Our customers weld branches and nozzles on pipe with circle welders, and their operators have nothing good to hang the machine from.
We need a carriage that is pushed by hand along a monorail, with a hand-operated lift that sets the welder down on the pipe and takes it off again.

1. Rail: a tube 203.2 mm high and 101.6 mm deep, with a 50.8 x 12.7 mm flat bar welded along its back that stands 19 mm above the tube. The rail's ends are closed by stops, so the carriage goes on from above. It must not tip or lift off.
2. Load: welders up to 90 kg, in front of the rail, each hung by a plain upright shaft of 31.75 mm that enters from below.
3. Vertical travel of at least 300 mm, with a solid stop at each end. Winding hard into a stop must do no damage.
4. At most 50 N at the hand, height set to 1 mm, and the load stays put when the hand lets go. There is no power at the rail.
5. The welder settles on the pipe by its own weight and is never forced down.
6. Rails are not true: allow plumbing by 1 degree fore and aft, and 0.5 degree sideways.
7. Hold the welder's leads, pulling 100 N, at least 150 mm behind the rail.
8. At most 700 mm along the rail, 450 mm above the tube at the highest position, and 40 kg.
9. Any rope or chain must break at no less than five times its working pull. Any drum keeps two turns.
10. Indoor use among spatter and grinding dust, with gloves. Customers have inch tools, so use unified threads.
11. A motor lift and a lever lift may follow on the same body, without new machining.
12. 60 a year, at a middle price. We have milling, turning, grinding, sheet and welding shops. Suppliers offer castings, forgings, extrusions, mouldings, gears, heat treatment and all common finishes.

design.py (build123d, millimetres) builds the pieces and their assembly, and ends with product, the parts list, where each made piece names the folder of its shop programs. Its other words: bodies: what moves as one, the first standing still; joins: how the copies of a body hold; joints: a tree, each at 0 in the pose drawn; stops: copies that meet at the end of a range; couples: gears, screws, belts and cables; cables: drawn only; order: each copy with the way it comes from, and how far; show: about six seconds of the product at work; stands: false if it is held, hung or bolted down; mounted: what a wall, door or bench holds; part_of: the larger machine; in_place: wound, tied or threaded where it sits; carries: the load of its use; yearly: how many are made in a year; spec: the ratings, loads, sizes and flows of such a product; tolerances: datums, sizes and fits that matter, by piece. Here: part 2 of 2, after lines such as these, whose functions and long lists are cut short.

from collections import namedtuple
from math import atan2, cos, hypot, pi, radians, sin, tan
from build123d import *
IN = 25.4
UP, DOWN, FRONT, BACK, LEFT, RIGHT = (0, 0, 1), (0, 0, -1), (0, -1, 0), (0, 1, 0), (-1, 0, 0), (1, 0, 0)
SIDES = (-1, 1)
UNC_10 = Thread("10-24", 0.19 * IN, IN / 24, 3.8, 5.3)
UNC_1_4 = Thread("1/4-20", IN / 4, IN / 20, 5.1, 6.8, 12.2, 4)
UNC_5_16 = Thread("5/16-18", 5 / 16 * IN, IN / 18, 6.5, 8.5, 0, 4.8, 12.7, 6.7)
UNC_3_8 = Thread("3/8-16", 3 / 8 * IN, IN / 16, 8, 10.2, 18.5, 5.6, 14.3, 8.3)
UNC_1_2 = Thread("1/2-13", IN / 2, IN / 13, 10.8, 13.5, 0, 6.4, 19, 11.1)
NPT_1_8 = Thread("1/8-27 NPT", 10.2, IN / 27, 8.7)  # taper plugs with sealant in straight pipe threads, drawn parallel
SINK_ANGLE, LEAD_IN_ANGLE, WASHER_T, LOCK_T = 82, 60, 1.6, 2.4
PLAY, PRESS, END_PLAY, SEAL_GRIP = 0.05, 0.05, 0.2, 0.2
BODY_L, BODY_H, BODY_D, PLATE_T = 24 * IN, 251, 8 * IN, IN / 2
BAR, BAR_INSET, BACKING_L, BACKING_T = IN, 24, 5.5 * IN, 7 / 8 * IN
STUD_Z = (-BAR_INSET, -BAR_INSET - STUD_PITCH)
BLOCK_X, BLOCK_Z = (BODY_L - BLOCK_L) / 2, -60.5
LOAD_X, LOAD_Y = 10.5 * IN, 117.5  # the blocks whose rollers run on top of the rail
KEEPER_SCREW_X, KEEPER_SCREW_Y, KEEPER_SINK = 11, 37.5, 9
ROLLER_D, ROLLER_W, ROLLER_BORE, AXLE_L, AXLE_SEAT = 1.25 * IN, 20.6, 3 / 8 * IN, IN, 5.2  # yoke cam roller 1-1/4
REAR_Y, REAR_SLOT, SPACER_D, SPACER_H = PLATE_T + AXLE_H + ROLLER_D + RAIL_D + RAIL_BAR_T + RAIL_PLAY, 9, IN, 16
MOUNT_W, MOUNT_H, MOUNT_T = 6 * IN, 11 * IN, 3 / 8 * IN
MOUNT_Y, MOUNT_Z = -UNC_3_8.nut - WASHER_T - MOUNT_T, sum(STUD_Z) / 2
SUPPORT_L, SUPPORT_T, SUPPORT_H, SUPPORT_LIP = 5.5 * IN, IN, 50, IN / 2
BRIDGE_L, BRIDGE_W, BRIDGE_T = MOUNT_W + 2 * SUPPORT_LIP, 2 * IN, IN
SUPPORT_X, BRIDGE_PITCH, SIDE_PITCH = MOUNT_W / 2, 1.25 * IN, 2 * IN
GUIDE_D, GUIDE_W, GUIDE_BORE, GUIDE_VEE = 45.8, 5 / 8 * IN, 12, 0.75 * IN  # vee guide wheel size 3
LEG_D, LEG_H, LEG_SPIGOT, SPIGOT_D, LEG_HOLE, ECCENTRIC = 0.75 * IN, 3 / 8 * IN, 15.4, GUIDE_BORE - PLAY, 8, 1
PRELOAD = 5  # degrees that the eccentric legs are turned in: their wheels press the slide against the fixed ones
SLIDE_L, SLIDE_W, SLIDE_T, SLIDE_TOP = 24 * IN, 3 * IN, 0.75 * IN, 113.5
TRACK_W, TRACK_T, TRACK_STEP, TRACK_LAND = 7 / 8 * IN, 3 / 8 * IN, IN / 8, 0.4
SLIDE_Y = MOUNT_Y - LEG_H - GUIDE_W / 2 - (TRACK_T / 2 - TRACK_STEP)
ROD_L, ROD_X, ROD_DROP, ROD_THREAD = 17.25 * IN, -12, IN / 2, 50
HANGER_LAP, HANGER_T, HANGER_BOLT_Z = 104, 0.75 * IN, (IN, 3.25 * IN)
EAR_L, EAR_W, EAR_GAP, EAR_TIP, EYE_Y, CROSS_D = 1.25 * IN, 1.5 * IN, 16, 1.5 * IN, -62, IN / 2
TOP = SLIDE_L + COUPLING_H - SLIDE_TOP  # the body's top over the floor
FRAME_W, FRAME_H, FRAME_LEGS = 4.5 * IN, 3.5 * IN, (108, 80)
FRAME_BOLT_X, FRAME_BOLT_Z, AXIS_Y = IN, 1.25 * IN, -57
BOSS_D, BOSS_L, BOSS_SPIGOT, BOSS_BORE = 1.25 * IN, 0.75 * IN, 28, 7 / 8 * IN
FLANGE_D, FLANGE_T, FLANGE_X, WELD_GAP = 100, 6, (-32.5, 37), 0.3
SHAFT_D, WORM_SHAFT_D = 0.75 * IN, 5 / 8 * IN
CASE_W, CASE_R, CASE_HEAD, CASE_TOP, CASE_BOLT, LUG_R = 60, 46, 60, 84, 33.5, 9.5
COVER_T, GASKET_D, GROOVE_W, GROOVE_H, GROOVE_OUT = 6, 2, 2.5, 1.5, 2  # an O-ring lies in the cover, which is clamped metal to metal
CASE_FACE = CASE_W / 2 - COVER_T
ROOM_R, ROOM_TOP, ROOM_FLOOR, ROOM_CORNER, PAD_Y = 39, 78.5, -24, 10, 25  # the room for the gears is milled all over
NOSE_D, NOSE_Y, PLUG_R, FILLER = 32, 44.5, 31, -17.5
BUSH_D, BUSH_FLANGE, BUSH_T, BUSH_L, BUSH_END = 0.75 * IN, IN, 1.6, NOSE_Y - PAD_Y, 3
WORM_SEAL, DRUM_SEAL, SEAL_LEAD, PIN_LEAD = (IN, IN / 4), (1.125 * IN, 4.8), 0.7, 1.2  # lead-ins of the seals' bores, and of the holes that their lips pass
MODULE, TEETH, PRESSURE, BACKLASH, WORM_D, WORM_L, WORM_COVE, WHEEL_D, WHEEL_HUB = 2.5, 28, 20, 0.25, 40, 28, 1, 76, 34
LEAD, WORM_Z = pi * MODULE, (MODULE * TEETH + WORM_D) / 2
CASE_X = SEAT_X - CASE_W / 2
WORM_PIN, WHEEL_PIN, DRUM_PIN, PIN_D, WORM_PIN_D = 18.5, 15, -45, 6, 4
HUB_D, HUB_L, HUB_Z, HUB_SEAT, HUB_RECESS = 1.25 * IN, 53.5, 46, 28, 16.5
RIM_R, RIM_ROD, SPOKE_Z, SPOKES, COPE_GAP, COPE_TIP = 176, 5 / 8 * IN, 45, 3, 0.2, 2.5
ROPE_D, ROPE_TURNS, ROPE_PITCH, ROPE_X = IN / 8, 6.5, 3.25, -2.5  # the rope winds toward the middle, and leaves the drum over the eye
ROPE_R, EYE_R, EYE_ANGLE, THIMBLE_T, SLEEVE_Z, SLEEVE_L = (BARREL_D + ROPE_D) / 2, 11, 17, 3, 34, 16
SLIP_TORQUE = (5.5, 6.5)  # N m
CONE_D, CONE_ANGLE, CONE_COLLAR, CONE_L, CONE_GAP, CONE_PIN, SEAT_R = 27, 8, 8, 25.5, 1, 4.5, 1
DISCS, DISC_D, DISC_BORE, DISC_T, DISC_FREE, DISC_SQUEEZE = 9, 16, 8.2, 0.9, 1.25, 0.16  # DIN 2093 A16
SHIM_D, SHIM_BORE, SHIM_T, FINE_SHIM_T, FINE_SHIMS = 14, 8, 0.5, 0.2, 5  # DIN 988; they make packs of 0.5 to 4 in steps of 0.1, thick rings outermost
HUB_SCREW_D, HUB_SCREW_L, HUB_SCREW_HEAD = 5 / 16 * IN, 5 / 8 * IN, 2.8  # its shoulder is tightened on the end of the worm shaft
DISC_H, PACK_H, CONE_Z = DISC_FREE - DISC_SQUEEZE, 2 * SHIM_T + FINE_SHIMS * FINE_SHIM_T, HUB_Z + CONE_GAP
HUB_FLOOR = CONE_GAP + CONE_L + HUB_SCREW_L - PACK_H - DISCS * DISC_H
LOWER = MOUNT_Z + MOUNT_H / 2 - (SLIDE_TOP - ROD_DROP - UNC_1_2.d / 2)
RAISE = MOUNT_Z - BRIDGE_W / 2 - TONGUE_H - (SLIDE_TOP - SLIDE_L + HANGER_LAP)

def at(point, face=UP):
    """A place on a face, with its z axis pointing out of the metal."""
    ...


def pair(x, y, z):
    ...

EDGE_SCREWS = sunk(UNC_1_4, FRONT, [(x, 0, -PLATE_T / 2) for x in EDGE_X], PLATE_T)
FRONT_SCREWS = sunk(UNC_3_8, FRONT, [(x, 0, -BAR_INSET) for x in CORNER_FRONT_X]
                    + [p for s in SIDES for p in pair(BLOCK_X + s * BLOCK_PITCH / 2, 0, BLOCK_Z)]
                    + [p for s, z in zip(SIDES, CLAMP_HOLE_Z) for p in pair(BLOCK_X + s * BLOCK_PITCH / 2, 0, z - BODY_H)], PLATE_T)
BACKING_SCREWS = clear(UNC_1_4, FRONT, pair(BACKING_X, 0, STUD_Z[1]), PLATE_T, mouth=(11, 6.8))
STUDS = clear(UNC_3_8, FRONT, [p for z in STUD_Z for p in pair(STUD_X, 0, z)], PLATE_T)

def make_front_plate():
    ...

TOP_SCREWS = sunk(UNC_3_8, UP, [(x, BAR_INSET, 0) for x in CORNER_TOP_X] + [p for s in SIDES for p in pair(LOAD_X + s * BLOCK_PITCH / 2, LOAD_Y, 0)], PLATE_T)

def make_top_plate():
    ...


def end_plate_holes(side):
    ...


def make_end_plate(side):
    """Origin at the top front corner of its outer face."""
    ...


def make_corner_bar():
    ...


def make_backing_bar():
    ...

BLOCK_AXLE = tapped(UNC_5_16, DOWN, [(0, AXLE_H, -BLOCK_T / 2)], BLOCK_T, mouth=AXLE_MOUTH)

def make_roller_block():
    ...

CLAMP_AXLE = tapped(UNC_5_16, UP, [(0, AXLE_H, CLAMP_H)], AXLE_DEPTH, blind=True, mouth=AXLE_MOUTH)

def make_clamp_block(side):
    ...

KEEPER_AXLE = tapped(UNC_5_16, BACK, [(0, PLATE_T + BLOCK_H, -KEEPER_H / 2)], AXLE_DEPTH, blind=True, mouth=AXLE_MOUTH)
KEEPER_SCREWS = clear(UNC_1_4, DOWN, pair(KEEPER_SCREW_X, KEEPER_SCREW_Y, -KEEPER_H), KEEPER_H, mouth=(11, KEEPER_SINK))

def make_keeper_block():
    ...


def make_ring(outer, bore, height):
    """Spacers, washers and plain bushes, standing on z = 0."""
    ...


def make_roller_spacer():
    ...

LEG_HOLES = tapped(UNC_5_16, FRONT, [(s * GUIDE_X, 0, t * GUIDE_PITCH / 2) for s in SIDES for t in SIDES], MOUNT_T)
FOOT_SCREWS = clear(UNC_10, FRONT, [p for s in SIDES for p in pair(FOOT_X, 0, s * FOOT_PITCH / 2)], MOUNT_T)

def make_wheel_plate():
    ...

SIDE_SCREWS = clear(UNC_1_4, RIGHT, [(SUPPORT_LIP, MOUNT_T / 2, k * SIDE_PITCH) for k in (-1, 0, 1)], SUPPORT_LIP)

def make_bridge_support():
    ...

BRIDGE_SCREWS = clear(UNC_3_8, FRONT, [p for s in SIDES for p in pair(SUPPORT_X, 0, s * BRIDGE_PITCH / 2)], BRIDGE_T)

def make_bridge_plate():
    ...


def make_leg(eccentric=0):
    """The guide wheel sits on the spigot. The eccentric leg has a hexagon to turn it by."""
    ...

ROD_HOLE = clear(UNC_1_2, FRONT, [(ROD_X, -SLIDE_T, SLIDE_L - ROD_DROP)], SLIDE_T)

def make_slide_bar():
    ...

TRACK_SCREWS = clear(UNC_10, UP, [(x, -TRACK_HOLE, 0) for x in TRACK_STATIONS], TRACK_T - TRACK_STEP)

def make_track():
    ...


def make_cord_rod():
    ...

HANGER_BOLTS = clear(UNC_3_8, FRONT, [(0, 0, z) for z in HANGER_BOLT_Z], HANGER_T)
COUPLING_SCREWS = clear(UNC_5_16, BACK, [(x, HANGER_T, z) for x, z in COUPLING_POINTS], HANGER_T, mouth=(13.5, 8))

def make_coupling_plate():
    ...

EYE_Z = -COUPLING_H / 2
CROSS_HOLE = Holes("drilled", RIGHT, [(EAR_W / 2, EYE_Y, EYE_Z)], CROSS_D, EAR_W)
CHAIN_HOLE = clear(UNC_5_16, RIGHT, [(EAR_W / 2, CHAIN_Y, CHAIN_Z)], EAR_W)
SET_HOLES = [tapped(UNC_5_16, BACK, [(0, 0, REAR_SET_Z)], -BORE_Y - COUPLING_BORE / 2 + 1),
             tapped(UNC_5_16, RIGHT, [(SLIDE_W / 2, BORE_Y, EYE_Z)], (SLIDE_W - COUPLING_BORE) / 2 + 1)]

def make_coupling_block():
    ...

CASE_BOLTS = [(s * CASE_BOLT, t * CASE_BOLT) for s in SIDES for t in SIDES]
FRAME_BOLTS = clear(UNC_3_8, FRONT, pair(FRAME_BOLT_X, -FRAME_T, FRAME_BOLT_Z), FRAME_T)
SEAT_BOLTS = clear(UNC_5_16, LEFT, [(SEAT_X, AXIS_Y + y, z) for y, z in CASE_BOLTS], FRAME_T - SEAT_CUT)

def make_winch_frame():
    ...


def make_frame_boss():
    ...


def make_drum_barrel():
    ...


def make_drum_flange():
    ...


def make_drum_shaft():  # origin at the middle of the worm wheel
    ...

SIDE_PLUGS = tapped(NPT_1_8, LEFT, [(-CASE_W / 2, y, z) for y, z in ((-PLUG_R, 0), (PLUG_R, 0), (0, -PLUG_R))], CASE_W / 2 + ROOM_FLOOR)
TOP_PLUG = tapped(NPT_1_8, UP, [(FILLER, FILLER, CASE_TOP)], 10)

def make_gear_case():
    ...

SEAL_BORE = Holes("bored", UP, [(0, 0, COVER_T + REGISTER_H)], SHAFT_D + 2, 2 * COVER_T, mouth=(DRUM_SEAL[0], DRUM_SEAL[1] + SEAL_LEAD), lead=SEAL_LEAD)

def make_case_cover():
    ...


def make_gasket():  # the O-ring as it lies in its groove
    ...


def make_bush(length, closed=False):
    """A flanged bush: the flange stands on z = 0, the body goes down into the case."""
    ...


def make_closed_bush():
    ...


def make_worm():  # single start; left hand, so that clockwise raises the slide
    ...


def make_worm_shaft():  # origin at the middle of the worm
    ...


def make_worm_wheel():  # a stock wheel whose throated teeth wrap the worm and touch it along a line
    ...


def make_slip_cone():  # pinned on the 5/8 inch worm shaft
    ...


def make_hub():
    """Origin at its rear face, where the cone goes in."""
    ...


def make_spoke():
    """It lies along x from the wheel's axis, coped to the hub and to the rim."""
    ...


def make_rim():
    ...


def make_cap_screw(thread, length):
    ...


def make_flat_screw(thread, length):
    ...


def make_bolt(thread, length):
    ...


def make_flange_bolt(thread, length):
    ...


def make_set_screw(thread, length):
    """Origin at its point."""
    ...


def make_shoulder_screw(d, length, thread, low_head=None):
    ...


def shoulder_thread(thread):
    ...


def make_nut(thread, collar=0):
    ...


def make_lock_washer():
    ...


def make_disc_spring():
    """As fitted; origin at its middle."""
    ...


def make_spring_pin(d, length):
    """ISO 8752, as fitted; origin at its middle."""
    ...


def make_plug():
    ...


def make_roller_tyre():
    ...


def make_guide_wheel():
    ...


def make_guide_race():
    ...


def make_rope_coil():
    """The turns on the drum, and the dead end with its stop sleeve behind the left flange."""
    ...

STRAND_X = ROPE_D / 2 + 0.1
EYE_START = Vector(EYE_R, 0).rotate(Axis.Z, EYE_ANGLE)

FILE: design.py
EYE_NECK = Vector(STRAND_X, EYE_START.Y + (EYE_START.X - STRAND_X) / tan(radians(EYE_ANGLE)))

def make_rope_eye(d=ROPE_D):
    with BuildPart() as eye:
        with BuildLine() as path:
            FilletPolyline((-STRAND_X, SLEEVE_Z + SLEEVE_L + 2), (-EYE_NECK.X, EYE_NECK.Y), (-EYE_START.X, EYE_START.Y), radius=6)
            ThreePointArc((-EYE_START.X, EYE_START.Y), (0, -EYE_R), EYE_START)
            FilletPolyline(EYE_START, EYE_NECK, (STRAND_X, SLEEVE_Z + SLEEVE_L + 10), radius=6)
        with BuildSketch(Plane((-STRAND_X, SLEEVE_Z + SLEEVE_L + 2, 0), z_dir=FRONT)):
            Circle(d / 2)
        sweep(path=path.wire())
    return eye.part


def make_thimble():
    with BuildPart() as thimble:
        with BuildSketch() as outline:
            with BuildLine():
                Polyline(EYE_START, EYE_NECK, (-EYE_NECK.X, EYE_NECK.Y), (-EYE_START.X, EYE_START.Y))
                ThreePointArc((-EYE_START.X, EYE_START.Y), (0, -EYE_R), EYE_START)
            make_face()
            add(offset(outline.sketch, -THIMBLE_T, mode=Mode.PRIVATE), mode=Mode.SUBTRACT)
        extrude(amount=THIMBLE_T, both=True)
        add(make_rope_eye(ROPE_D + 0.02), mode=Mode.SUBTRACT)
    return thimble.part


def make_rope_clamp():
    with BuildPart() as clamp:
        with BuildSketch(Plane.XZ.offset(-SLEEVE_Z)):
            SlotOverall(12, 8)
            with Locations(*pair(STRAND_X, 0, 0)):
                Circle(ROPE_D / 2, mode=Mode.SUBTRACT)
        extrude(amount=-SLEEVE_L)
    return clamp.part


SCREWS = {  # name: how it is modelled, thread, length in inches
    "Plate screw": (make_flat_screw, UNC_1_4, 1), "Block screw": (make_flat_screw, UNC_3_8, 1),
    "Backing screw": (make_cap_screw, UNC_1_4, 0.75), "Keeper screw": (make_cap_screw, UNC_1_4, 1.5), "Side screw": (make_cap_screw, UNC_1_4, 1),
    "Foot screw": (make_cap_screw, UNC_10, 0.75), "Bridge screw": (make_cap_screw, UNC_3_8, 1.5), "Track screw": (make_cap_screw, UNC_10, 0.75),
    "Plumb screw": (make_cap_screw, UNC_3_8, 1.5), "Coupling screw": (make_cap_screw, UNC_5_16, 1),
    "Stud": (make_bolt, UNC_3_8, 3), "Rear axle": (make_bolt, UNC_3_8, 2.5), "Guide bolt": (make_flange_bolt, UNC_5_16, 1.5),
    "Winch bolt": (make_bolt, UNC_3_8, 1), "Case bolt": (make_bolt, UNC_5_16, 3), "Chain bolt": (make_bolt, UNC_5_16, 2), "Shaft set screw": (make_set_screw, UNC_5_16, 1)}
SET_ON_SITE = ("Stud", "Rear axle", "Guide bolt", "Plumb screw", "Shaft set screw", "Chain bolt")  # all others get thread lock

# Where the pieces stand
BODY = Pos(0, 0, TOP)
ENDS = [BODY * Pos(s * (BODY_L / 2 + PLATE_T), 0, 0) for s in SIDES]
BLOCKS = [BODY * Pos(s * BLOCK_X, PLATE_T, BLOCK_Z) for s in SIDES] + [BODY * Pos(s * LOAD_X, LOAD_Y, -PLATE_T) * Rot(-90, 0, 0) for s in SIDES]
CLAMPS = [BODY * Pos(s * BLOCK_X, PLATE_T, -BODY_H) for s in SIDES]
KEEPERS = [BODY * Pos(s * BLOCK_X, 0, -BODY_H) for s in SIDES]
REARS = [BODY * Pos(s * LOAD_X, REAR_Y, 0) for s in SIDES]
AXLES = [holes.places(block)[0] for holes, blocks in ((BLOCK_AXLE, BLOCKS), (CLAMP_AXLE, CLAMPS), (KEEPER_AXLE, KEEPERS)) for block in blocks]
STUD_SEATS = [place * Pos(0, 0, -PLATE_T - bar - LOCK_T) for place, bar in zip(STUDS.places(BODY), (BAR, BAR, BACKING_T, BACKING_T))]
REAR_AXLES = [rear * at((0, 0, -PLATE_T - SPACER_H), DOWN) for rear in REARS]
MOUNT = BODY * Pos(0, MOUNT_Y, MOUNT_Z)
SUPPORTS = [MOUNT * Rot(0, turn, 0) * Pos(SUPPORT_X, 0, 0) for turn in (180, 0)]
LEGS = LEG_HOLES.places(MOUNT)[:2] + [place * Rot(0, 0, PRELOAD) * Pos(0, ECCENTRIC) for place in LEG_HOLES.places(MOUNT)[2:]]
GUIDES = [leg * Pos(0, 0, LEG_H + GUIDE_W / 2) for leg in LEGS]
BRIDGE = MOUNT * Pos(0, -SUPPORT_H - BRIDGE_T, 0)
SLIDE = BODY * Pos((GUIDES[0].position.X + GUIDES[2].position.X) / 2, SLIDE_Y, SLIDE_TOP - SLIDE_L)
TRACKS = [SLIDE * at((0, 0, SLIDE_L / 2), FRONT) * Rot(0, 0, turn) * Pos(0, SLIDE_W / 2) for turn in (90, -90)]
ROD = ROD_HOLE.places(SLIDE)[0]
COUPLING = SLIDE * Pos(0, -SLIDE_T - HANGER_T, 0)
EYE = COUPLING * at((0, EYE_Y, EYE_Z + EYE_R - THIMBLE_T - (CROSS_D - PLAY) / 2), RIGHT)
FRAME = BRIDGE * Pos(0, 0, -FRAME_BOLT_Z)
DRUM = FRAME * at((0, AXIS_Y, 0), RIGHT)
CASE = FRAME * Pos(CASE_X, AXIS_Y, 0)
WHEEL = CASE * at((0, 0, 0), RIGHT)
COVER = WHEEL * Pos(0, 0, CASE_FACE)
UPRIGHT = Rot(0, 0, 90)  # the drum's pins stand upright, so that ram and anvil reach them through the frame's open top and bottom
WORM = CASE * at((0, 0, WORM_Z), FRONT)
HUB = WORM * Pos(0, 0, HUB_Z)
STACK = HUB * Pos(0, 0, HUB_FLOOR)
PACK = STACK * Pos(0, 0, DISCS * DISC_H)
RIM = HUB * Pos(0, 0, SPOKE_Z)
FLIP = Rot(180, 0, 0)

if __name__ == "__main__":
    screw = {name: make(thread, inches * IN) for name, (make, thread, inches) in SCREWS.items()}
    nut, rod_nut, case_nut, plug = make_nut(UNC_3_8), make_nut(UNC_1_2), make_nut(UNC_5_16), make_plug()
    washer, lock_washer = make_ring(20.6, 10.3, WASHER_T), make_lock_washer()
    roller_block, keeper, spacer, support, track = make_roller_block(), make_keeper_block(), make_roller_spacer(), make_bridge_support(), make_track()
    fixed_leg, eccentric_leg, flange, closed_bush, spoke = make_leg(), make_leg(ECCENTRIC), make_drum_flange(), make_closed_bush(), make_spoke()
    axle, roller_race, tyre = make_shoulder_screw(ROLLER_BORE, AXLE_L, UNC_5_16), make_ring(25, ROLLER_BORE + 0.03, ROLLER_W), make_roller_tyre()
    guide_race, guide_wheel, pin = make_guide_race(), make_guide_wheel(), make_spring_pin(PIN_D, 30)
    worm_pin, disc = make_spring_pin(WORM_PIN_D, 24), make_disc_spring()
    shim, fine_shim = make_ring(SHIM_D, SHIM_BORE, SHIM_T), make_ring(SHIM_D, SHIM_BORE, FINE_SHIM_T)
    assembly = Compound(children=[
        BODY * make_front_plate(),  # Front plate-1
        BODY * make_top_plate(),  # Top plate-1

        ENDS[0] * make_end_plate(-1),  # Left end plate-1
        ENDS[1] * make_end_plate(1),  # Right end plate-1
        BODY * make_corner_bar(),  # Corner bar-1
        BODY * Pos(0, PLATE_T, STUD_Z[1]) * make_backing_bar(),  # Backing bar-1
        *[place * roller_block for place in BLOCKS],  # Roller block
        CLAMPS[0] * make_clamp_block(-1),  # Left clamp block-1
        CLAMPS[1] * make_clamp_block(1),  # Right clamp block-1
        *[place * keeper for place in KEEPERS],  # Keeper block
        *[place * screw["Plate screw"] for place in EDGE_SCREWS.places(BODY)],  # Plate screw
        *[place * screw["Plate screw"] for s, end in zip(SIDES, ENDS) for place in end_plate_holes(s)[0].places(end)],  # Plate screw
        *[place * screw["Block screw"] for place in FRONT_SCREWS.places(BODY) + TOP_SCREWS.places(BODY)],  # Block screw
        *[place * screw["Block screw"] for s, end in zip(SIDES, ENDS) for place in end_plate_holes(s)[1].places(end)],  # Block screw
        *[place * screw["Backing screw"] for place in BACKING_SCREWS.places(BODY, -BACKING_SCREWS.mouth[1])],  # Backing screw

        *[place * screw["Keeper screw"] for block in KEEPERS for place in KEEPER_SCREWS.places(block, -KEEPER_SINK)],  # Keeper screw
        *[place * roller_race for place in AXLES + REAR_AXLES],  # Roller race
        *[place * tyre for place in AXLES + REAR_AXLES],  # Cam roller
        *[place * Pos(0, 0, ROLLER_W) * axle for place in AXLES],  # Roller axle
        *[place * FLIP * spacer for place in REAR_AXLES],  # Roller spacer
        *[place * Pos(0, 0, ROLLER_W) * screw["Rear axle"] for place in REAR_AXLES],  # Rear axle
        *[place * FLIP * screw["Stud"] for place in STUD_SEATS],  # Stud
        *[place * washer for place in REARS + STUDS.places(BODY, UNC_3_8.nut)],  # Washer
        *[place * Pos(0, 0, WASHER_T) * lock_washer for place in REARS],  # Lock washer
        *[place * lock_washer for place in STUD_SEATS + STUDS.places(BODY, -MOUNT_Y)],  # Lock washer
        *[place * Pos(0, 0, WASHER_T + LOCK_T) * nut for place in REARS],  # Nut
        *[place * nut for lift in (0, LOCK_T - MOUNT_Y) for place in STUDS.places(BODY, lift)],  # Nut
        MOUNT * make_wheel_plate(),  # Wheel plate-1
        *[place * support for place in SUPPORTS],  # Bridge support
        *[place * screw["Side screw"] for block in SUPPORTS for place in SIDE_SCREWS.places(block)],  # Side screw
        *[place * FLIP * screw["Foot screw"] for place in FOOT_SCREWS.places(MOUNT, -MOUNT_T)],  # Foot screw
        *[place * fixed_leg for place in LEGS[:2]],  # Fixed leg
        *[place * eccentric_leg for place in LEGS[2:]],  # Eccentric leg
        *[place * guide_race for place in GUIDES],  # Guide race
        *[place * guide_wheel for place in GUIDES],  # Guide wheel
        *[place * screw["Guide bolt"] for place in LEG_HOLES.places(MOUNT, LEG_H + GUIDE_W)],  # Guide bolt
        BRIDGE * make_bridge_plate(),  # Bridge plate-1
        *[place * screw["Bridge screw"] for place in BRIDGE_SCREWS.places(BRIDGE)],  # Bridge screw
        SLIDE * make_slide_bar(),  # Slide bar-1
        *[place * track for place in TRACKS],  # Track
        *[place * FLIP * screw["Track screw"] for side in TRACKS for place in TRACK_SCREWS.places(side, TRACK_STEP - TRACK_T)],  # Track screw
        ROD * Pos(0, 0, UNC_1_2.nut + 1) * make_cord_rod(),  # Cord rod-1
        *[place * rod_nut for place in (ROD, ROD * Pos(0, 0, -SLIDE_T) * FLIP)],  # Rod nut
        COUPLING * make_coupling_plate(),  # Coupling plate-1
        COUPLING * make_coupling_block(),  # Coupling block-1
        *[place * screw["Plumb screw"] for place in HANGER_BOLTS.places(COUPLING)],  # Plumb screw
        *[place * screw["Coupling screw"] for place in COUPLING_SCREWS.places(COUPLING, -COUPLING_SCREWS.mouth[1])],  # Coupling screw
        *[holes.places(COUPLING, 1 - holes.depth)[0] * screw["Shaft set screw"] for holes in SET_HOLES],  # Shaft set screw
        CROSS_HOLE.places(COUPLING)[0] * make_shoulder_screw(CROSS_D, EAR_W, UNC_3_8),  # Cross bolt-1
        CROSS_HOLE.places(COUPLING, -EAR_W)[0] * FLIP * make_nut(UNC_3_8, collar=2.5),  # Lock nut-1
        CHAIN_HOLE.places(COUPLING)[0] * screw["Chain bolt"],  # Chain bolt-1
        CHAIN_HOLE.places(COUPLING, -EAR_W)[0] * FLIP * make_nut(UNC_5_16, collar=2),  # Chain nut-1
        FRAME * make_winch_frame(),  # Winch frame-1
        *[place * screw["Winch bolt"] for place in FRAME_BOLTS.places(FRAME)],  # Winch bolt
        DRUM * Pos(0, 0, FRAME_W / 2) * make_frame_boss(),  # Frame boss-1
        DRUM * Pos(0, 0, FRAME_W / 2) * make_ring(BOSS_BORE + PRESS, SHAFT_D, BOSS_L),  # Drum bush-1
        DRUM * UPRIGHT * make_drum_barrel(),  # Drum barrel-1
        *[DRUM * Pos(0, 0, x) * flange for x in (FLANGE_X[0] - FLANGE_T, FLANGE_X[1])],  # Drum flange
        CASE * make_gear_case(),  # Gear case-1
        COVER * Pos(0, 0, GROOVE_H / 2) * make_gasket(),  # Gasket-1
        COVER * make_case_cover(),  # Case cover-1
        *[CASE * at((-CASE_W / 2, y, z), LEFT) * screw["Case bolt"] for y, z in CASE_BOLTS],  # Case bolt
        *[WHEEL * Pos(y, z, CASE_W / 2 + SEAT_BOLTS.depth) * case_nut for y, z in CASE_BOLTS],  # Case nut
        *[place * plug for place in SIDE_PLUGS.places(CASE) + TOP_PLUG.places(CASE)],  # Oil plug
        *[place * closed_bush for place in (WHEEL * Pos(0, 0, BUSH_L - CASE_W / 2), WORM * Pos(0, 0, -PAD_Y))],  # Closed bush
        WORM * Pos(0, 0, PAD_Y) * FLIP * make_bush(IN / 2 - BUSH_T),  # Worm bush-1
        WORM * Pos(0, 0, NOSE_Y - SEAL_LEAD) * FLIP * make_ring(WORM_SEAL[0] + SEAL_GRIP, WORM_SHAFT_D - SEAL_GRIP, WORM_SEAL[1]),  # Worm seal-1
        SEAL_BORE.places(COVER, -SEAL_LEAD)[0] * FLIP * make_ring(DRUM_SEAL[0] + SEAL_GRIP, SHAFT_D - SEAL_GRIP, DRUM_SEAL[1]),  # Drum seal-1
        WORM * make_worm(),  # Worm-1
        WORM * make_worm_shaft(),  # Worm shaft-1
        *[WORM * at((0, 0, z), RIGHT) * worm_pin for z in (-WORM_PIN, CONE_Z + CONE_PIN)],  # Worm pin
        WHEEL * UPRIGHT * make_worm_wheel(),  # Worm wheel-1
        WHEEL * UPRIGHT * make_drum_shaft(),  # Drum shaft-1
        *[WHEEL * UPRIGHT * at((0, 0, z), RIGHT) * pin for z in (WHEEL_PIN, DRUM_PIN - CASE_X)],  # Drum pin
        WORM * Pos(0, 0, CONE_Z) * make_slip_cone(),  # Slip cone-1
        HUB * make_hub(),  # Hub-1
        *[RIM * Rot(0, 0, 360 / SPOKES * k) * spoke for k in range(SPOKES)],  # Spoke
        RIM * make_rim(),  # Rim-1
        *[STACK * Pos(0, 0, (k + 0.5) * DISC_H) * Rot(180 * k, 0, 0) * disc for k in range(DISCS)],  # Disc spring
        *[PACK * Pos(0, 0, z) * shim for z in (0, PACK_H - SHIM_T)],  # Shim
        *[PACK * Pos(0, 0, SHIM_T + k * FINE_SHIM_T) * fine_shim for k in range(FINE_SHIMS)],  # Fine shim
        PACK * Pos(0, 0, PACK_H) * make_shoulder_screw(HUB_SCREW_D, HUB_SCREW_L, UNC_1_4, HUB_SCREW_HEAD),  # Hub screw-1
        DRUM * make_rope_coil(),  # Rope coil-1
        EYE * make_rope_eye(),  # Rope eye-1
        EYE * make_thimble(),  # Thimble-1
        EYE * make_rope_clamp(),  # Rope clamp-1
    ])


def copies(name, first, last=None):
    return [f"{name}-{k}" for k in range(first, (last or first) + 1)]


def put(names, way, travel, **more):
    return {"put": names, "from": way, "travel": travel, **more}


def made(name, material, finish):
    return name, {"folder": name.lower().replace(" ", "_"), "material": material, "finish": finish}


def bought(name, what, material="steel", finish="zinc steel", thread=None, span=None, male=True):
    threads = {"threads": [{"male": male, "d": thread.d, "pitch": thread.pitch, "from": [0, 0, span[0]], "to": [0, 0, span[1]]}]} if thread else {}
    return name, {"bought": what, "material": material, "finish": finish, **threads}


def screw_entry(name, make, thread, inches):
    kind = {make_flat_screw: "countersunk socket screw", make_cap_screw: "socket cap screw", make_bolt: "hexagon head screw",
            make_flange_bolt: "hexagon flange screw", make_set_screw: "cup point socket set screw with nylon patch"}[make]
    length, full = inches * IN, name == "Stud"
    plain = 0 if full else max(0, length - 2 * thread.d - (IN / 4 if "hexagon" in kind else IN / 2))
    what = f"{kind} {thread.name} UNC x {inches} in" + ", fully threaded" * full + ", thread lock" * (name not in SET_ON_SITE)
    return bought(name, what, thread=thread, span=(length, 0) if make is make_set_screw else (-plain, -length))


def hinge(name, place, **more):
    return {"name": name, "type": "hinge", "on": "carriage", "moves": name, "at": place.position, "axis": place.z_axis.direction, **more}


def fit_rollers(first, way):
    return [*[put([f"Roller race-{k}", f"Cam roller-{k}"], way, 25) for k in (first, first + 1)], put(copies("Roller axle", first, first + 1), way, 40)]


ALUMINIUM, MILD, BRONZE, PAINT = "aluminium 6061-T6", "mild steel S235", "phosphor bronze", "light grey paint"
RATED, SLIDE_WEIGHT, REAR_LOAD = 1000, 60, 720  # newtons; the last is the rail's push on a rear roller under the rated load
WIND = radians(ROPE_R)  # rope wound in for one degree of the drum
ROPE_START, ROPE_END = DRUM * Pos(-ROPE_R, 0, ROPE_X), EYE * Pos(-STRAND_X, SLEEVE_Z + SLEEVE_L + 2)
CLUTCH_STACK = [*copies("Disc spring", 1, DISCS), "Shim-1", *copies("Fine shim", 1, FINE_SHIMS), "Shim-2"]
SET_CLUTCH = ("Set the slip torque, with the slide wound against its upper stop and the screw dry. Begin with one thick shim, and add shims until a spring "
              f"balance at the rim shows that the wheel slips at {SLIP_TORQUE[0]} to {SLIP_TORQUE[1]} N m. Slip it 50 turns to bed the cone in, and shim again. "
              "Then tighten the screw to 5 N m with thread lock, and check once more. Wear is taken up in the same way.")

product = {
    "name": "Monorail welding carriage with hand winch",
    "yearly": 60,
    "pieces": dict([
        *[made(name, ALUMINIUM, "aluminium") for name in (
            "Front plate", "Top plate", "Left end plate", "Right end plate", "Corner bar", "Backing bar", "Roller block", "Left clamp block", "Right clamp block",
            "Keeper block", "Wheel plate", "Bridge support", "Bridge plate", "Slide bar", "Coupling plate", "Coupling block")],
        *[made(name, "free-cutting steel 11SMnPb30", "zinc steel") for name in ("Roller spacer", "Fixed leg", "Eccentric leg")],
        *[made(name, MILD, PAINT) for name in ("Frame boss", "Drum barrel", "Drum flange", "Case cover", "Hub", "Spoke", "Rim")],
        *[made(name, "steel C45", "steel") for name in ("Track", "Drum shaft", "Worm shaft")],
        made("Winch frame", "structural steel S355", PAINT),  # S355MC, the grade for tight bends
        made("Cord rod", "alloy steel 42CrMo4", "zinc steel"),  # rod that is sold hardened and tempered
        made("Gear case", "cast iron", PAINT), made("Worm", "case-hardening steel 16MnCr5", "steel"),
        made("Closed bush", BRONZE, "bronze"), made("Slip cone", BRONZE, "bronze"),
        bought("Worm wheel", "throated worm wheel, module 2.5, 28 teeth, for a single left-hand worm of 40 pitch diameter, 3/4 in bore with pin hole", BRONZE, "bronze"),
        bought("Gasket", "O-ring 106 x 2, nbr", "rubber NBR", "black rubber"),
        bought("Disc spring", "Belleville spring 16 x 8.2 x 0.9, 1.25 high when free, 640 N as fitted", "spring steel", "blackened steel"),
        *[bought(name, f"shim ring {SHIM_BORE} x {SHIM_D} x {t}, steel, DIN 988", finish="steel") for name, t in (("Shim", SHIM_T), ("Fine shim", FINE_SHIM_T))],
        *[screw_entry(name, *sizes) for name, sizes in SCREWS.items()],

        bought("Roller axle", "shoulder screw 3/8 x 1 in, 5/16-18 UNC, thread lock", thread=UNC_5_16, span=(-AXLE_L, -AXLE_L - shoulder_thread(UNC_5_16))),
        bought("Hub screw", "low-head shoulder screw 5/16 x 5/8 in, 1/4-20 UNC, thread lock", thread=UNC_1_4, span=(-HUB_SCREW_L, -HUB_SCREW_L - shoulder_thread(UNC_1_4))),
        bought("Cross bolt", "shoulder screw 1/2 x 1.5 in, 3/8-16 UNC", thread=UNC_3_8, span=(-EAR_W, -EAR_W - shoulder_thread(UNC_3_8))),
        *[bought(name, f"{kind} {thread.name} UNC", thread=thread, span=(0, thread.nut), male=False) for name, kind, thread in (
            ("Nut", "hexagon nut", UNC_3_8), ("Rod nut", "hexagon nut", UNC_1_2), ("Case nut", "hexagon nut", UNC_5_16), ("Lock nut", "nylon-insert lock nut", UNC_3_8),
            ("Chain nut", "nylon-insert lock nut", UNC_5_16))],
        bought("Washer", "flat washer 3/8 SAE"), bought("Lock washer", "split lock washer 3/8", "spring steel"),
        bought("Oil plug", "square head pipe plug 1/8 NPT, thread sealant", thread=NPT_1_8, span=(2.5, -5)),
        *[bought(name, "sealed yoke cam roller 1-1/4 in, needle bearing", "bearing steel 100Cr6", "steel") for name in ("Roller race", "Cam roller")],
        *[bought(name, "vee guide wheel size 3, sealed double-row ball bearing", "bearing steel 100Cr6", "steel") for name in ("Guide race", "Guide wheel")],
        bought("Worm bush", "flanged sintered bush 5/8 x 3/4 x 1/2 in, flange 1 x 1/16 in", "sintered bronze", "bronze"),
        bought("Drum bush", "sintered bush 3/4 x 7/8 x 3/4 in", "sintered bronze", "bronze"),
        bought("Worm seal", "rotary shaft seal 5/8 x 1 x 1/4 in, nbr", "rubber NBR", "black rubber"),
        bought("Drum seal", "rotary shaft seal 3/4 x 1-1/8 x 3/16 in, nbr", "rubber NBR", "black rubber"),
        bought("Worm pin", "spring pin 4 x 24, ISO 8752", "spring steel", "steel"),
        bought("Drum pin", "spring pin 6 x 30, ISO 8752", "spring steel", "steel"),
        *[bought(name, "galvanised wire rope 1/8 in, 7 x 19, 8.9 kN") for name in ("Rope coil", "Rope eye")],  # the coil includes its swaged stop sleeve
        bought("Thimble", "wire rope thimble 1/8 in"), bought("Rope clamp", "oval swage sleeve 1/8 in", "copper")]),
    "bodies": {
        "carriage": ["Front plate-1"],
        "slide": ["Slide bar-1", *copies("Track", 1, 2), *copies("Track screw", 1, 10), "Cord rod-1", *copies("Rod nut", 1, 2), "Coupling plate-1", "Coupling block-1",
                  *copies("Plumb screw", 1, 2), *copies("Coupling screw", 1, 4), *copies("Shaft set screw", 1, 2), "Cross bolt-1", "Lock nut-1",
                  "Chain bolt-1", "Chain nut-1"],
        "eye": ["Rope eye-1", "Thimble-1", "Rope clamp-1"],
        "handwheel": ["Worm shaft-1", "Worm-1", *copies("Worm pin", 1, 2), "Slip cone-1", *CLUTCH_STACK, "Hub screw-1"],
        "slip": ["Hub-1", *copies("Spoke", 1, SPOKES), "Rim-1"],
        "drum": ["Drum shaft-1", "Worm wheel-1", *copies("Drum pin", 1, 2), "Drum barrel-1", *copies("Drum flange", 1, 2), "Rope coil-1"],
        **{f"guide {k}": copies("Guide wheel", k) for k in range(1, 5)},
        **{f"roller {k}": copies("Cam roller", k) for k in range(1, 11)}},

    "joins": [
        *[[spoke, other, "weld"] for spoke in copies("Spoke", 1, SPOKES) for other in ("Hub-1", "Rim-1")],  # MIG fillet welds
        *[[flange, "Drum barrel-1", "weld"] for flange in copies("Drum flange", 1, 2)], ["Frame boss-1", "Winch frame-1", "weld"],
        *[[name, "Gear case-1", "press"] for name in ("Closed bush-1", "Closed bush-2", "Worm bush-1", "Worm seal-1")],
        ["Drum seal-1", "Case cover-1", "press"], ["Drum bush-1", "Frame boss-1", "press"],
        ["Worm pin-1", "Worm-1", "press"], ["Worm pin-2", "Slip cone-1", "press"], ["Drum pin-1", "Worm wheel-1", "press"], ["Drum pin-2", "Drum barrel-1", "press"],
        *[[pin, f"{name} shaft-1", "press"] for name in ("Worm", "Drum") for pin in copies(f"{name} pin", 1, 2)],
        ["Rope coil-1", "Drum barrel-1", "linked"], ["Rope clamp-1", "Rope eye-1", "crimp"], ["Rope eye-1", "Thimble-1", "linked"]],
    "joints": [  # the rear rollers' slots, the eccentric legs, the studs and the plumb screws are set once and clamped, and have no joints
        hinge("handwheel", WORM * FLIP, range=[LOWER / WIND * TEETH, RAISE / WIND * TEETH], holds_by=["Worm-1", "Worm wheel-1"]),
        hinge("slip", HUB * FLIP, on="handwheel", holds_by=["Slip cone-1", "Hub-1"]),
        hinge("drum", DRUM * FLIP),
        {"name": "lift", "type": "slide", "on": "carriage", "moves": "slide", "at": SLIDE.position, "axis": UP, "range": [LOWER, RAISE]},
        hinge("eye", CROSS_HOLE.places(COUPLING, -EAR_W / 2)[0], on="slide", slack=True),
        *[hinge(f"guide {k}", place) for k, place in enumerate(GUIDES, 1)],
        *[hinge(f"roller {k}", place) for k, place in enumerate(AXLES + REAR_AXLES, 1)]],
    "stops": [{"joint": "lift", "at": LOWER, "between": ["Cord rod-1", "Wheel plate-1"]}, {"joint": "lift", "at": RAISE, "between": ["Coupling plate-1", "Bridge plate-1"]}],
    "couples": [
        {"follows": "drum", "drive": "handwheel", "ratio": 1 / TEETH, "between": ["Worm wheel-1", "Worm-1"]},
        {"follows": "lift", "drive": "drum", "ratio": WIND, "drum": "Drum barrel-1", "cable": True},
        *[{"follows": f"guide {k}", "drive": "lift", "friction": True, "between": [f"Guide wheel-{k}", f"Track-{(k + 1) // 2}"]} for k in range(1, 5)]],
    "cables": [{"d": ROPE_D, "finish": "zinc steel", "through": [["drum", (ROPE_START * Pos(ROPE_R, ROPE_R)).position, FRONT], ["carriage", ROPE_START.position, DOWN], ["slide", ROPE_END.position, DOWN]]}],
    "order": [
        {"put": ["Top plate-1"]}, put(copies("Roller block", 3, 4), DOWN, 40), put(copies("Block screw", 17, 20), UP, 30), *fit_rollers(3, FRONT),
        put(["Corner bar-1"], DOWN, 40), put(copies("Block screw", 13, 16), UP, 30),
        put(["Front plate-1"], FRONT, 30), put(copies("Block screw", 1, 4), FRONT, 30), put(copies("Plate screw", 1, 5), FRONT, 30),
        put(["Left end plate-1"], LEFT, 30), put([*copies("Plate screw", 6, 12), "Block screw-21"], LEFT, 30),
        put(["Right end plate-1"], RIGHT, 30), put([*copies("Plate screw", 13, 19), "Block screw-22"], RIGHT, 30),
        put([*copies("Roller block", 1, 2), "Left clamp block-1", "Right clamp block-1", "Backing bar-1"], BACK, 40),
        put([*copies("Block screw", 5, 12), *copies("Backing screw", 1, 2)], FRONT, 30), *fit_rollers(1, DOWN), *fit_rollers(5, UP),
        put(copies("Keeper block", 1, 2), DOWN, 40), put(copies("Keeper screw", 1, 4), DOWN, 50), *fit_rollers(7, BACK),  # on site, these go on once it hangs on the rail
        put(copies("Roller spacer", 1, 2), DOWN, 30), *[put([f"Roller race-{k}", f"Cam roller-{k}"], DOWN, 25) for k in (9, 10)], put(copies("Rear axle", 1, 2), DOWN, 70),
        *[put(copies(name, 1, 2), UP, 20) for name in ("Washer", "Lock washer", "Nut")],
        put(copies("Lock washer", 3, 6), BACK, 20), put(copies("Stud", 1, 4), BACK, 80), put(copies("Nut", 3, 6), FRONT, 40), put(copies("Washer", 3, 6), FRONT, 40),
        {"group": "slide bridge", "steps": [
            {"put": ["Wheel plate-1"]}, put(copies("Bridge support", 1, 2), FRONT, 30), put(copies("Foot screw", 1, 4), BACK, 25),
            put(copies("Side screw", 1, 3), LEFT, 30), put(copies("Side screw", 4, 6), RIGHT, 30), put([*copies("Fixed leg", 1, 2), *copies("Eccentric leg", 1, 2)], FRONT, 20),
            *[put([f"Guide race-{k}", f"Guide wheel-{k}"], FRONT, 25) for k in range(1, 5)], put(copies("Guide bolt", 1, 4), FRONT, 45)]},
        put(["@slide bridge"], FRONT, 40), put(copies("Lock washer", 7, 10), FRONT, 30), put(copies("Nut", 7, 10), FRONT, 30),
        {"group": "slide bar", "steps": [{"put": ["Slide bar-1"]}, put(copies("Track", 1, 2), BACK, 20), put(copies("Track screw", 1, 10), BACK, 25)]},
        put(["@slide bar"], UP, 560),
        {"group": "cord rod", "steps": [{"put": ["Cord rod-1"]}, put(["Rod nut-2"], FRONT, 50)]}, put(["@cord rod"], BACK, 40), put(["Rod nut-1"], FRONT, 20),
        {"group": "coupling", "steps": [{"put": ["Coupling plate-1"]}, put(["Coupling block-1"], FRONT, 20), put([*copies("Coupling screw", 1, 4), "Shaft set screw-1"], BACK, 35),
                                        put(["Shaft set screw-2"], RIGHT, 30), put(["Chain bolt-1"], RIGHT, 60), put(["Chain nut-1"], LEFT, 20)]},
        put(["@coupling"], FRONT, 40), put(copies("Plumb screw", 1, 2), FRONT, 45),
        put(["Bridge plate-1"], FRONT, 30), put(copies("Bridge screw", 1, 4), FRONT, 45),
        {"group": "winch frame", "steps": [{"put": ["Winch frame-1"]}, put(["Frame boss-1"], RIGHT, 10), put(["Drum bush-1"], RIGHT, 25)]},
        put(["@winch frame"], FRONT, 30), put(copies("Winch bolt", 1, 2), FRONT, 30),
        {"group": "rope drum", "steps": [{"put": ["Drum barrel-1"]}, put(["Drum flange-1"], LEFT, 25), put(["Drum flange-2"], RIGHT, 25)]},
        put(["@rope drum"], FRONT, 120),
        {"group": "gearbox", "steps": [
            {"put": ["Gear case-1"]}, put(["Closed bush-1"], RIGHT, 60),
            {"put": ["Worm bush-1"], "path": [[0, 15, 0], [50, 0, 0]]}, {"put": ["Closed bush-2"], "path": [[0, -22, 0], [50, 0, 0]]},  # each is pressed by a ram through the other nose
            {"group": "gears", "steps": [{"put": ["Drum shaft-1"]}, put(["Worm wheel-1"], LEFT, 55), put(["Drum pin-1"], UP, 35), put(["Worm-1"], UP, 20)]},
            put(["@gears"], RIGHT, 55), put(["Worm shaft-1"], FRONT, 90), put(["Worm pin-1"], RIGHT, 40),
            put(["Worm seal-1"], FRONT, 40), put(["Slip cone-1"], FRONT, 30), put(["Worm pin-2"], RIGHT, 30),
            {"group": "cover", "steps": [{"put": ["Case cover-1"]}, put(["Drum seal-1"], RIGHT, 10), put(["Gasket-1"], LEFT, 10)]}, put(["@cover"], RIGHT, 150),
            put(copies("Oil plug", 1, 3), LEFT, 10), put(["Oil plug-4"], UP, 10)]},
        put(["@gearbox"], LEFT, 175), put(["Case nut-1", "Case nut-3"], DOWN, 30), put(["Case nut-2", "Case nut-4"], UP, 30), put(copies("Case bolt", 1, 4), LEFT, 80),
        put(["Drum pin-2"], UP, 75), {"put": ["Rope coil-1"], "in_place": "wound"},
        {"group": "rope end", "steps": [{"put": ["Thimble-1"]}, {"put": ["Rope eye-1"], "in_place": "wound"}, put(["Rope clamp-1"], UP, 30)]},
        put(["@rope end"], FRONT, 40), put(["Cross bolt-1"], RIGHT, 60), put(["Lock nut-1"], LEFT, 20),
        {"group": "spoked wheel", "steps": [
            {"put": ["Rim-1"]}, *[{"put": copies("Spoke", k + 1), "path": [Vector(-7, 0, 0).rotate(Axis.Y, -360 / SPOKES * k), [0, -30, 0]]} for k in range(SPOKES)],
            put(["Hub-1"], BACK, 25)]},
        put(["@spoked wheel"], FRONT, 40), *[put([name], FRONT, 45) for name in CLUTCH_STACK], put(["Hub screw-1"], FRONT, 45, note=SET_CLUTCH)],
    "show": [{"move": {"handwheel": 720}, "seconds": 1.5}, {"move": {"handwheel": 37 * 360}, "seconds": 3}, {"move": {"handwheel": 0}, "seconds": 2.5}],
    "carries": [{"on": ["Coupling block-1"], "newtons": RATED}],
    "stands": False, "mounted": copies("Cam roller", 3, 4),  # these roll on top of the rail, and the rear and lower front rollers take the moment
    "part_of": "monorail circle welder",
    "tolerances": {"Closed bush": {"features": [{"at": [(BUSH_D + PRESS) / 2, 0, -BUSH_L / 2], "size": "js7"}]}},
    "spec": {"size": [BODY_L + 2 * PLATE_T, None, None], "work": [{"drive": "handwheel", "by": "hand", "out": "lift", "travel": 300, "newtons": RATED}],
             "loads": [{"on": "Drum barrel-1", "newtons": RATED + SLIDE_WEIGHT, "way": DOWN, "at": ROPE_START.position},
                       *[{"on": roller, "newtons": REAR_LOAD, "way": BACK} for roller in copies("Cam roller", 9, 10)],
                       {"on": "Cord rod-1", "newtons": 100, "way": DOWN, "at": (ROD * Pos(0, 0, 25 - ROD_L)).position}]}}
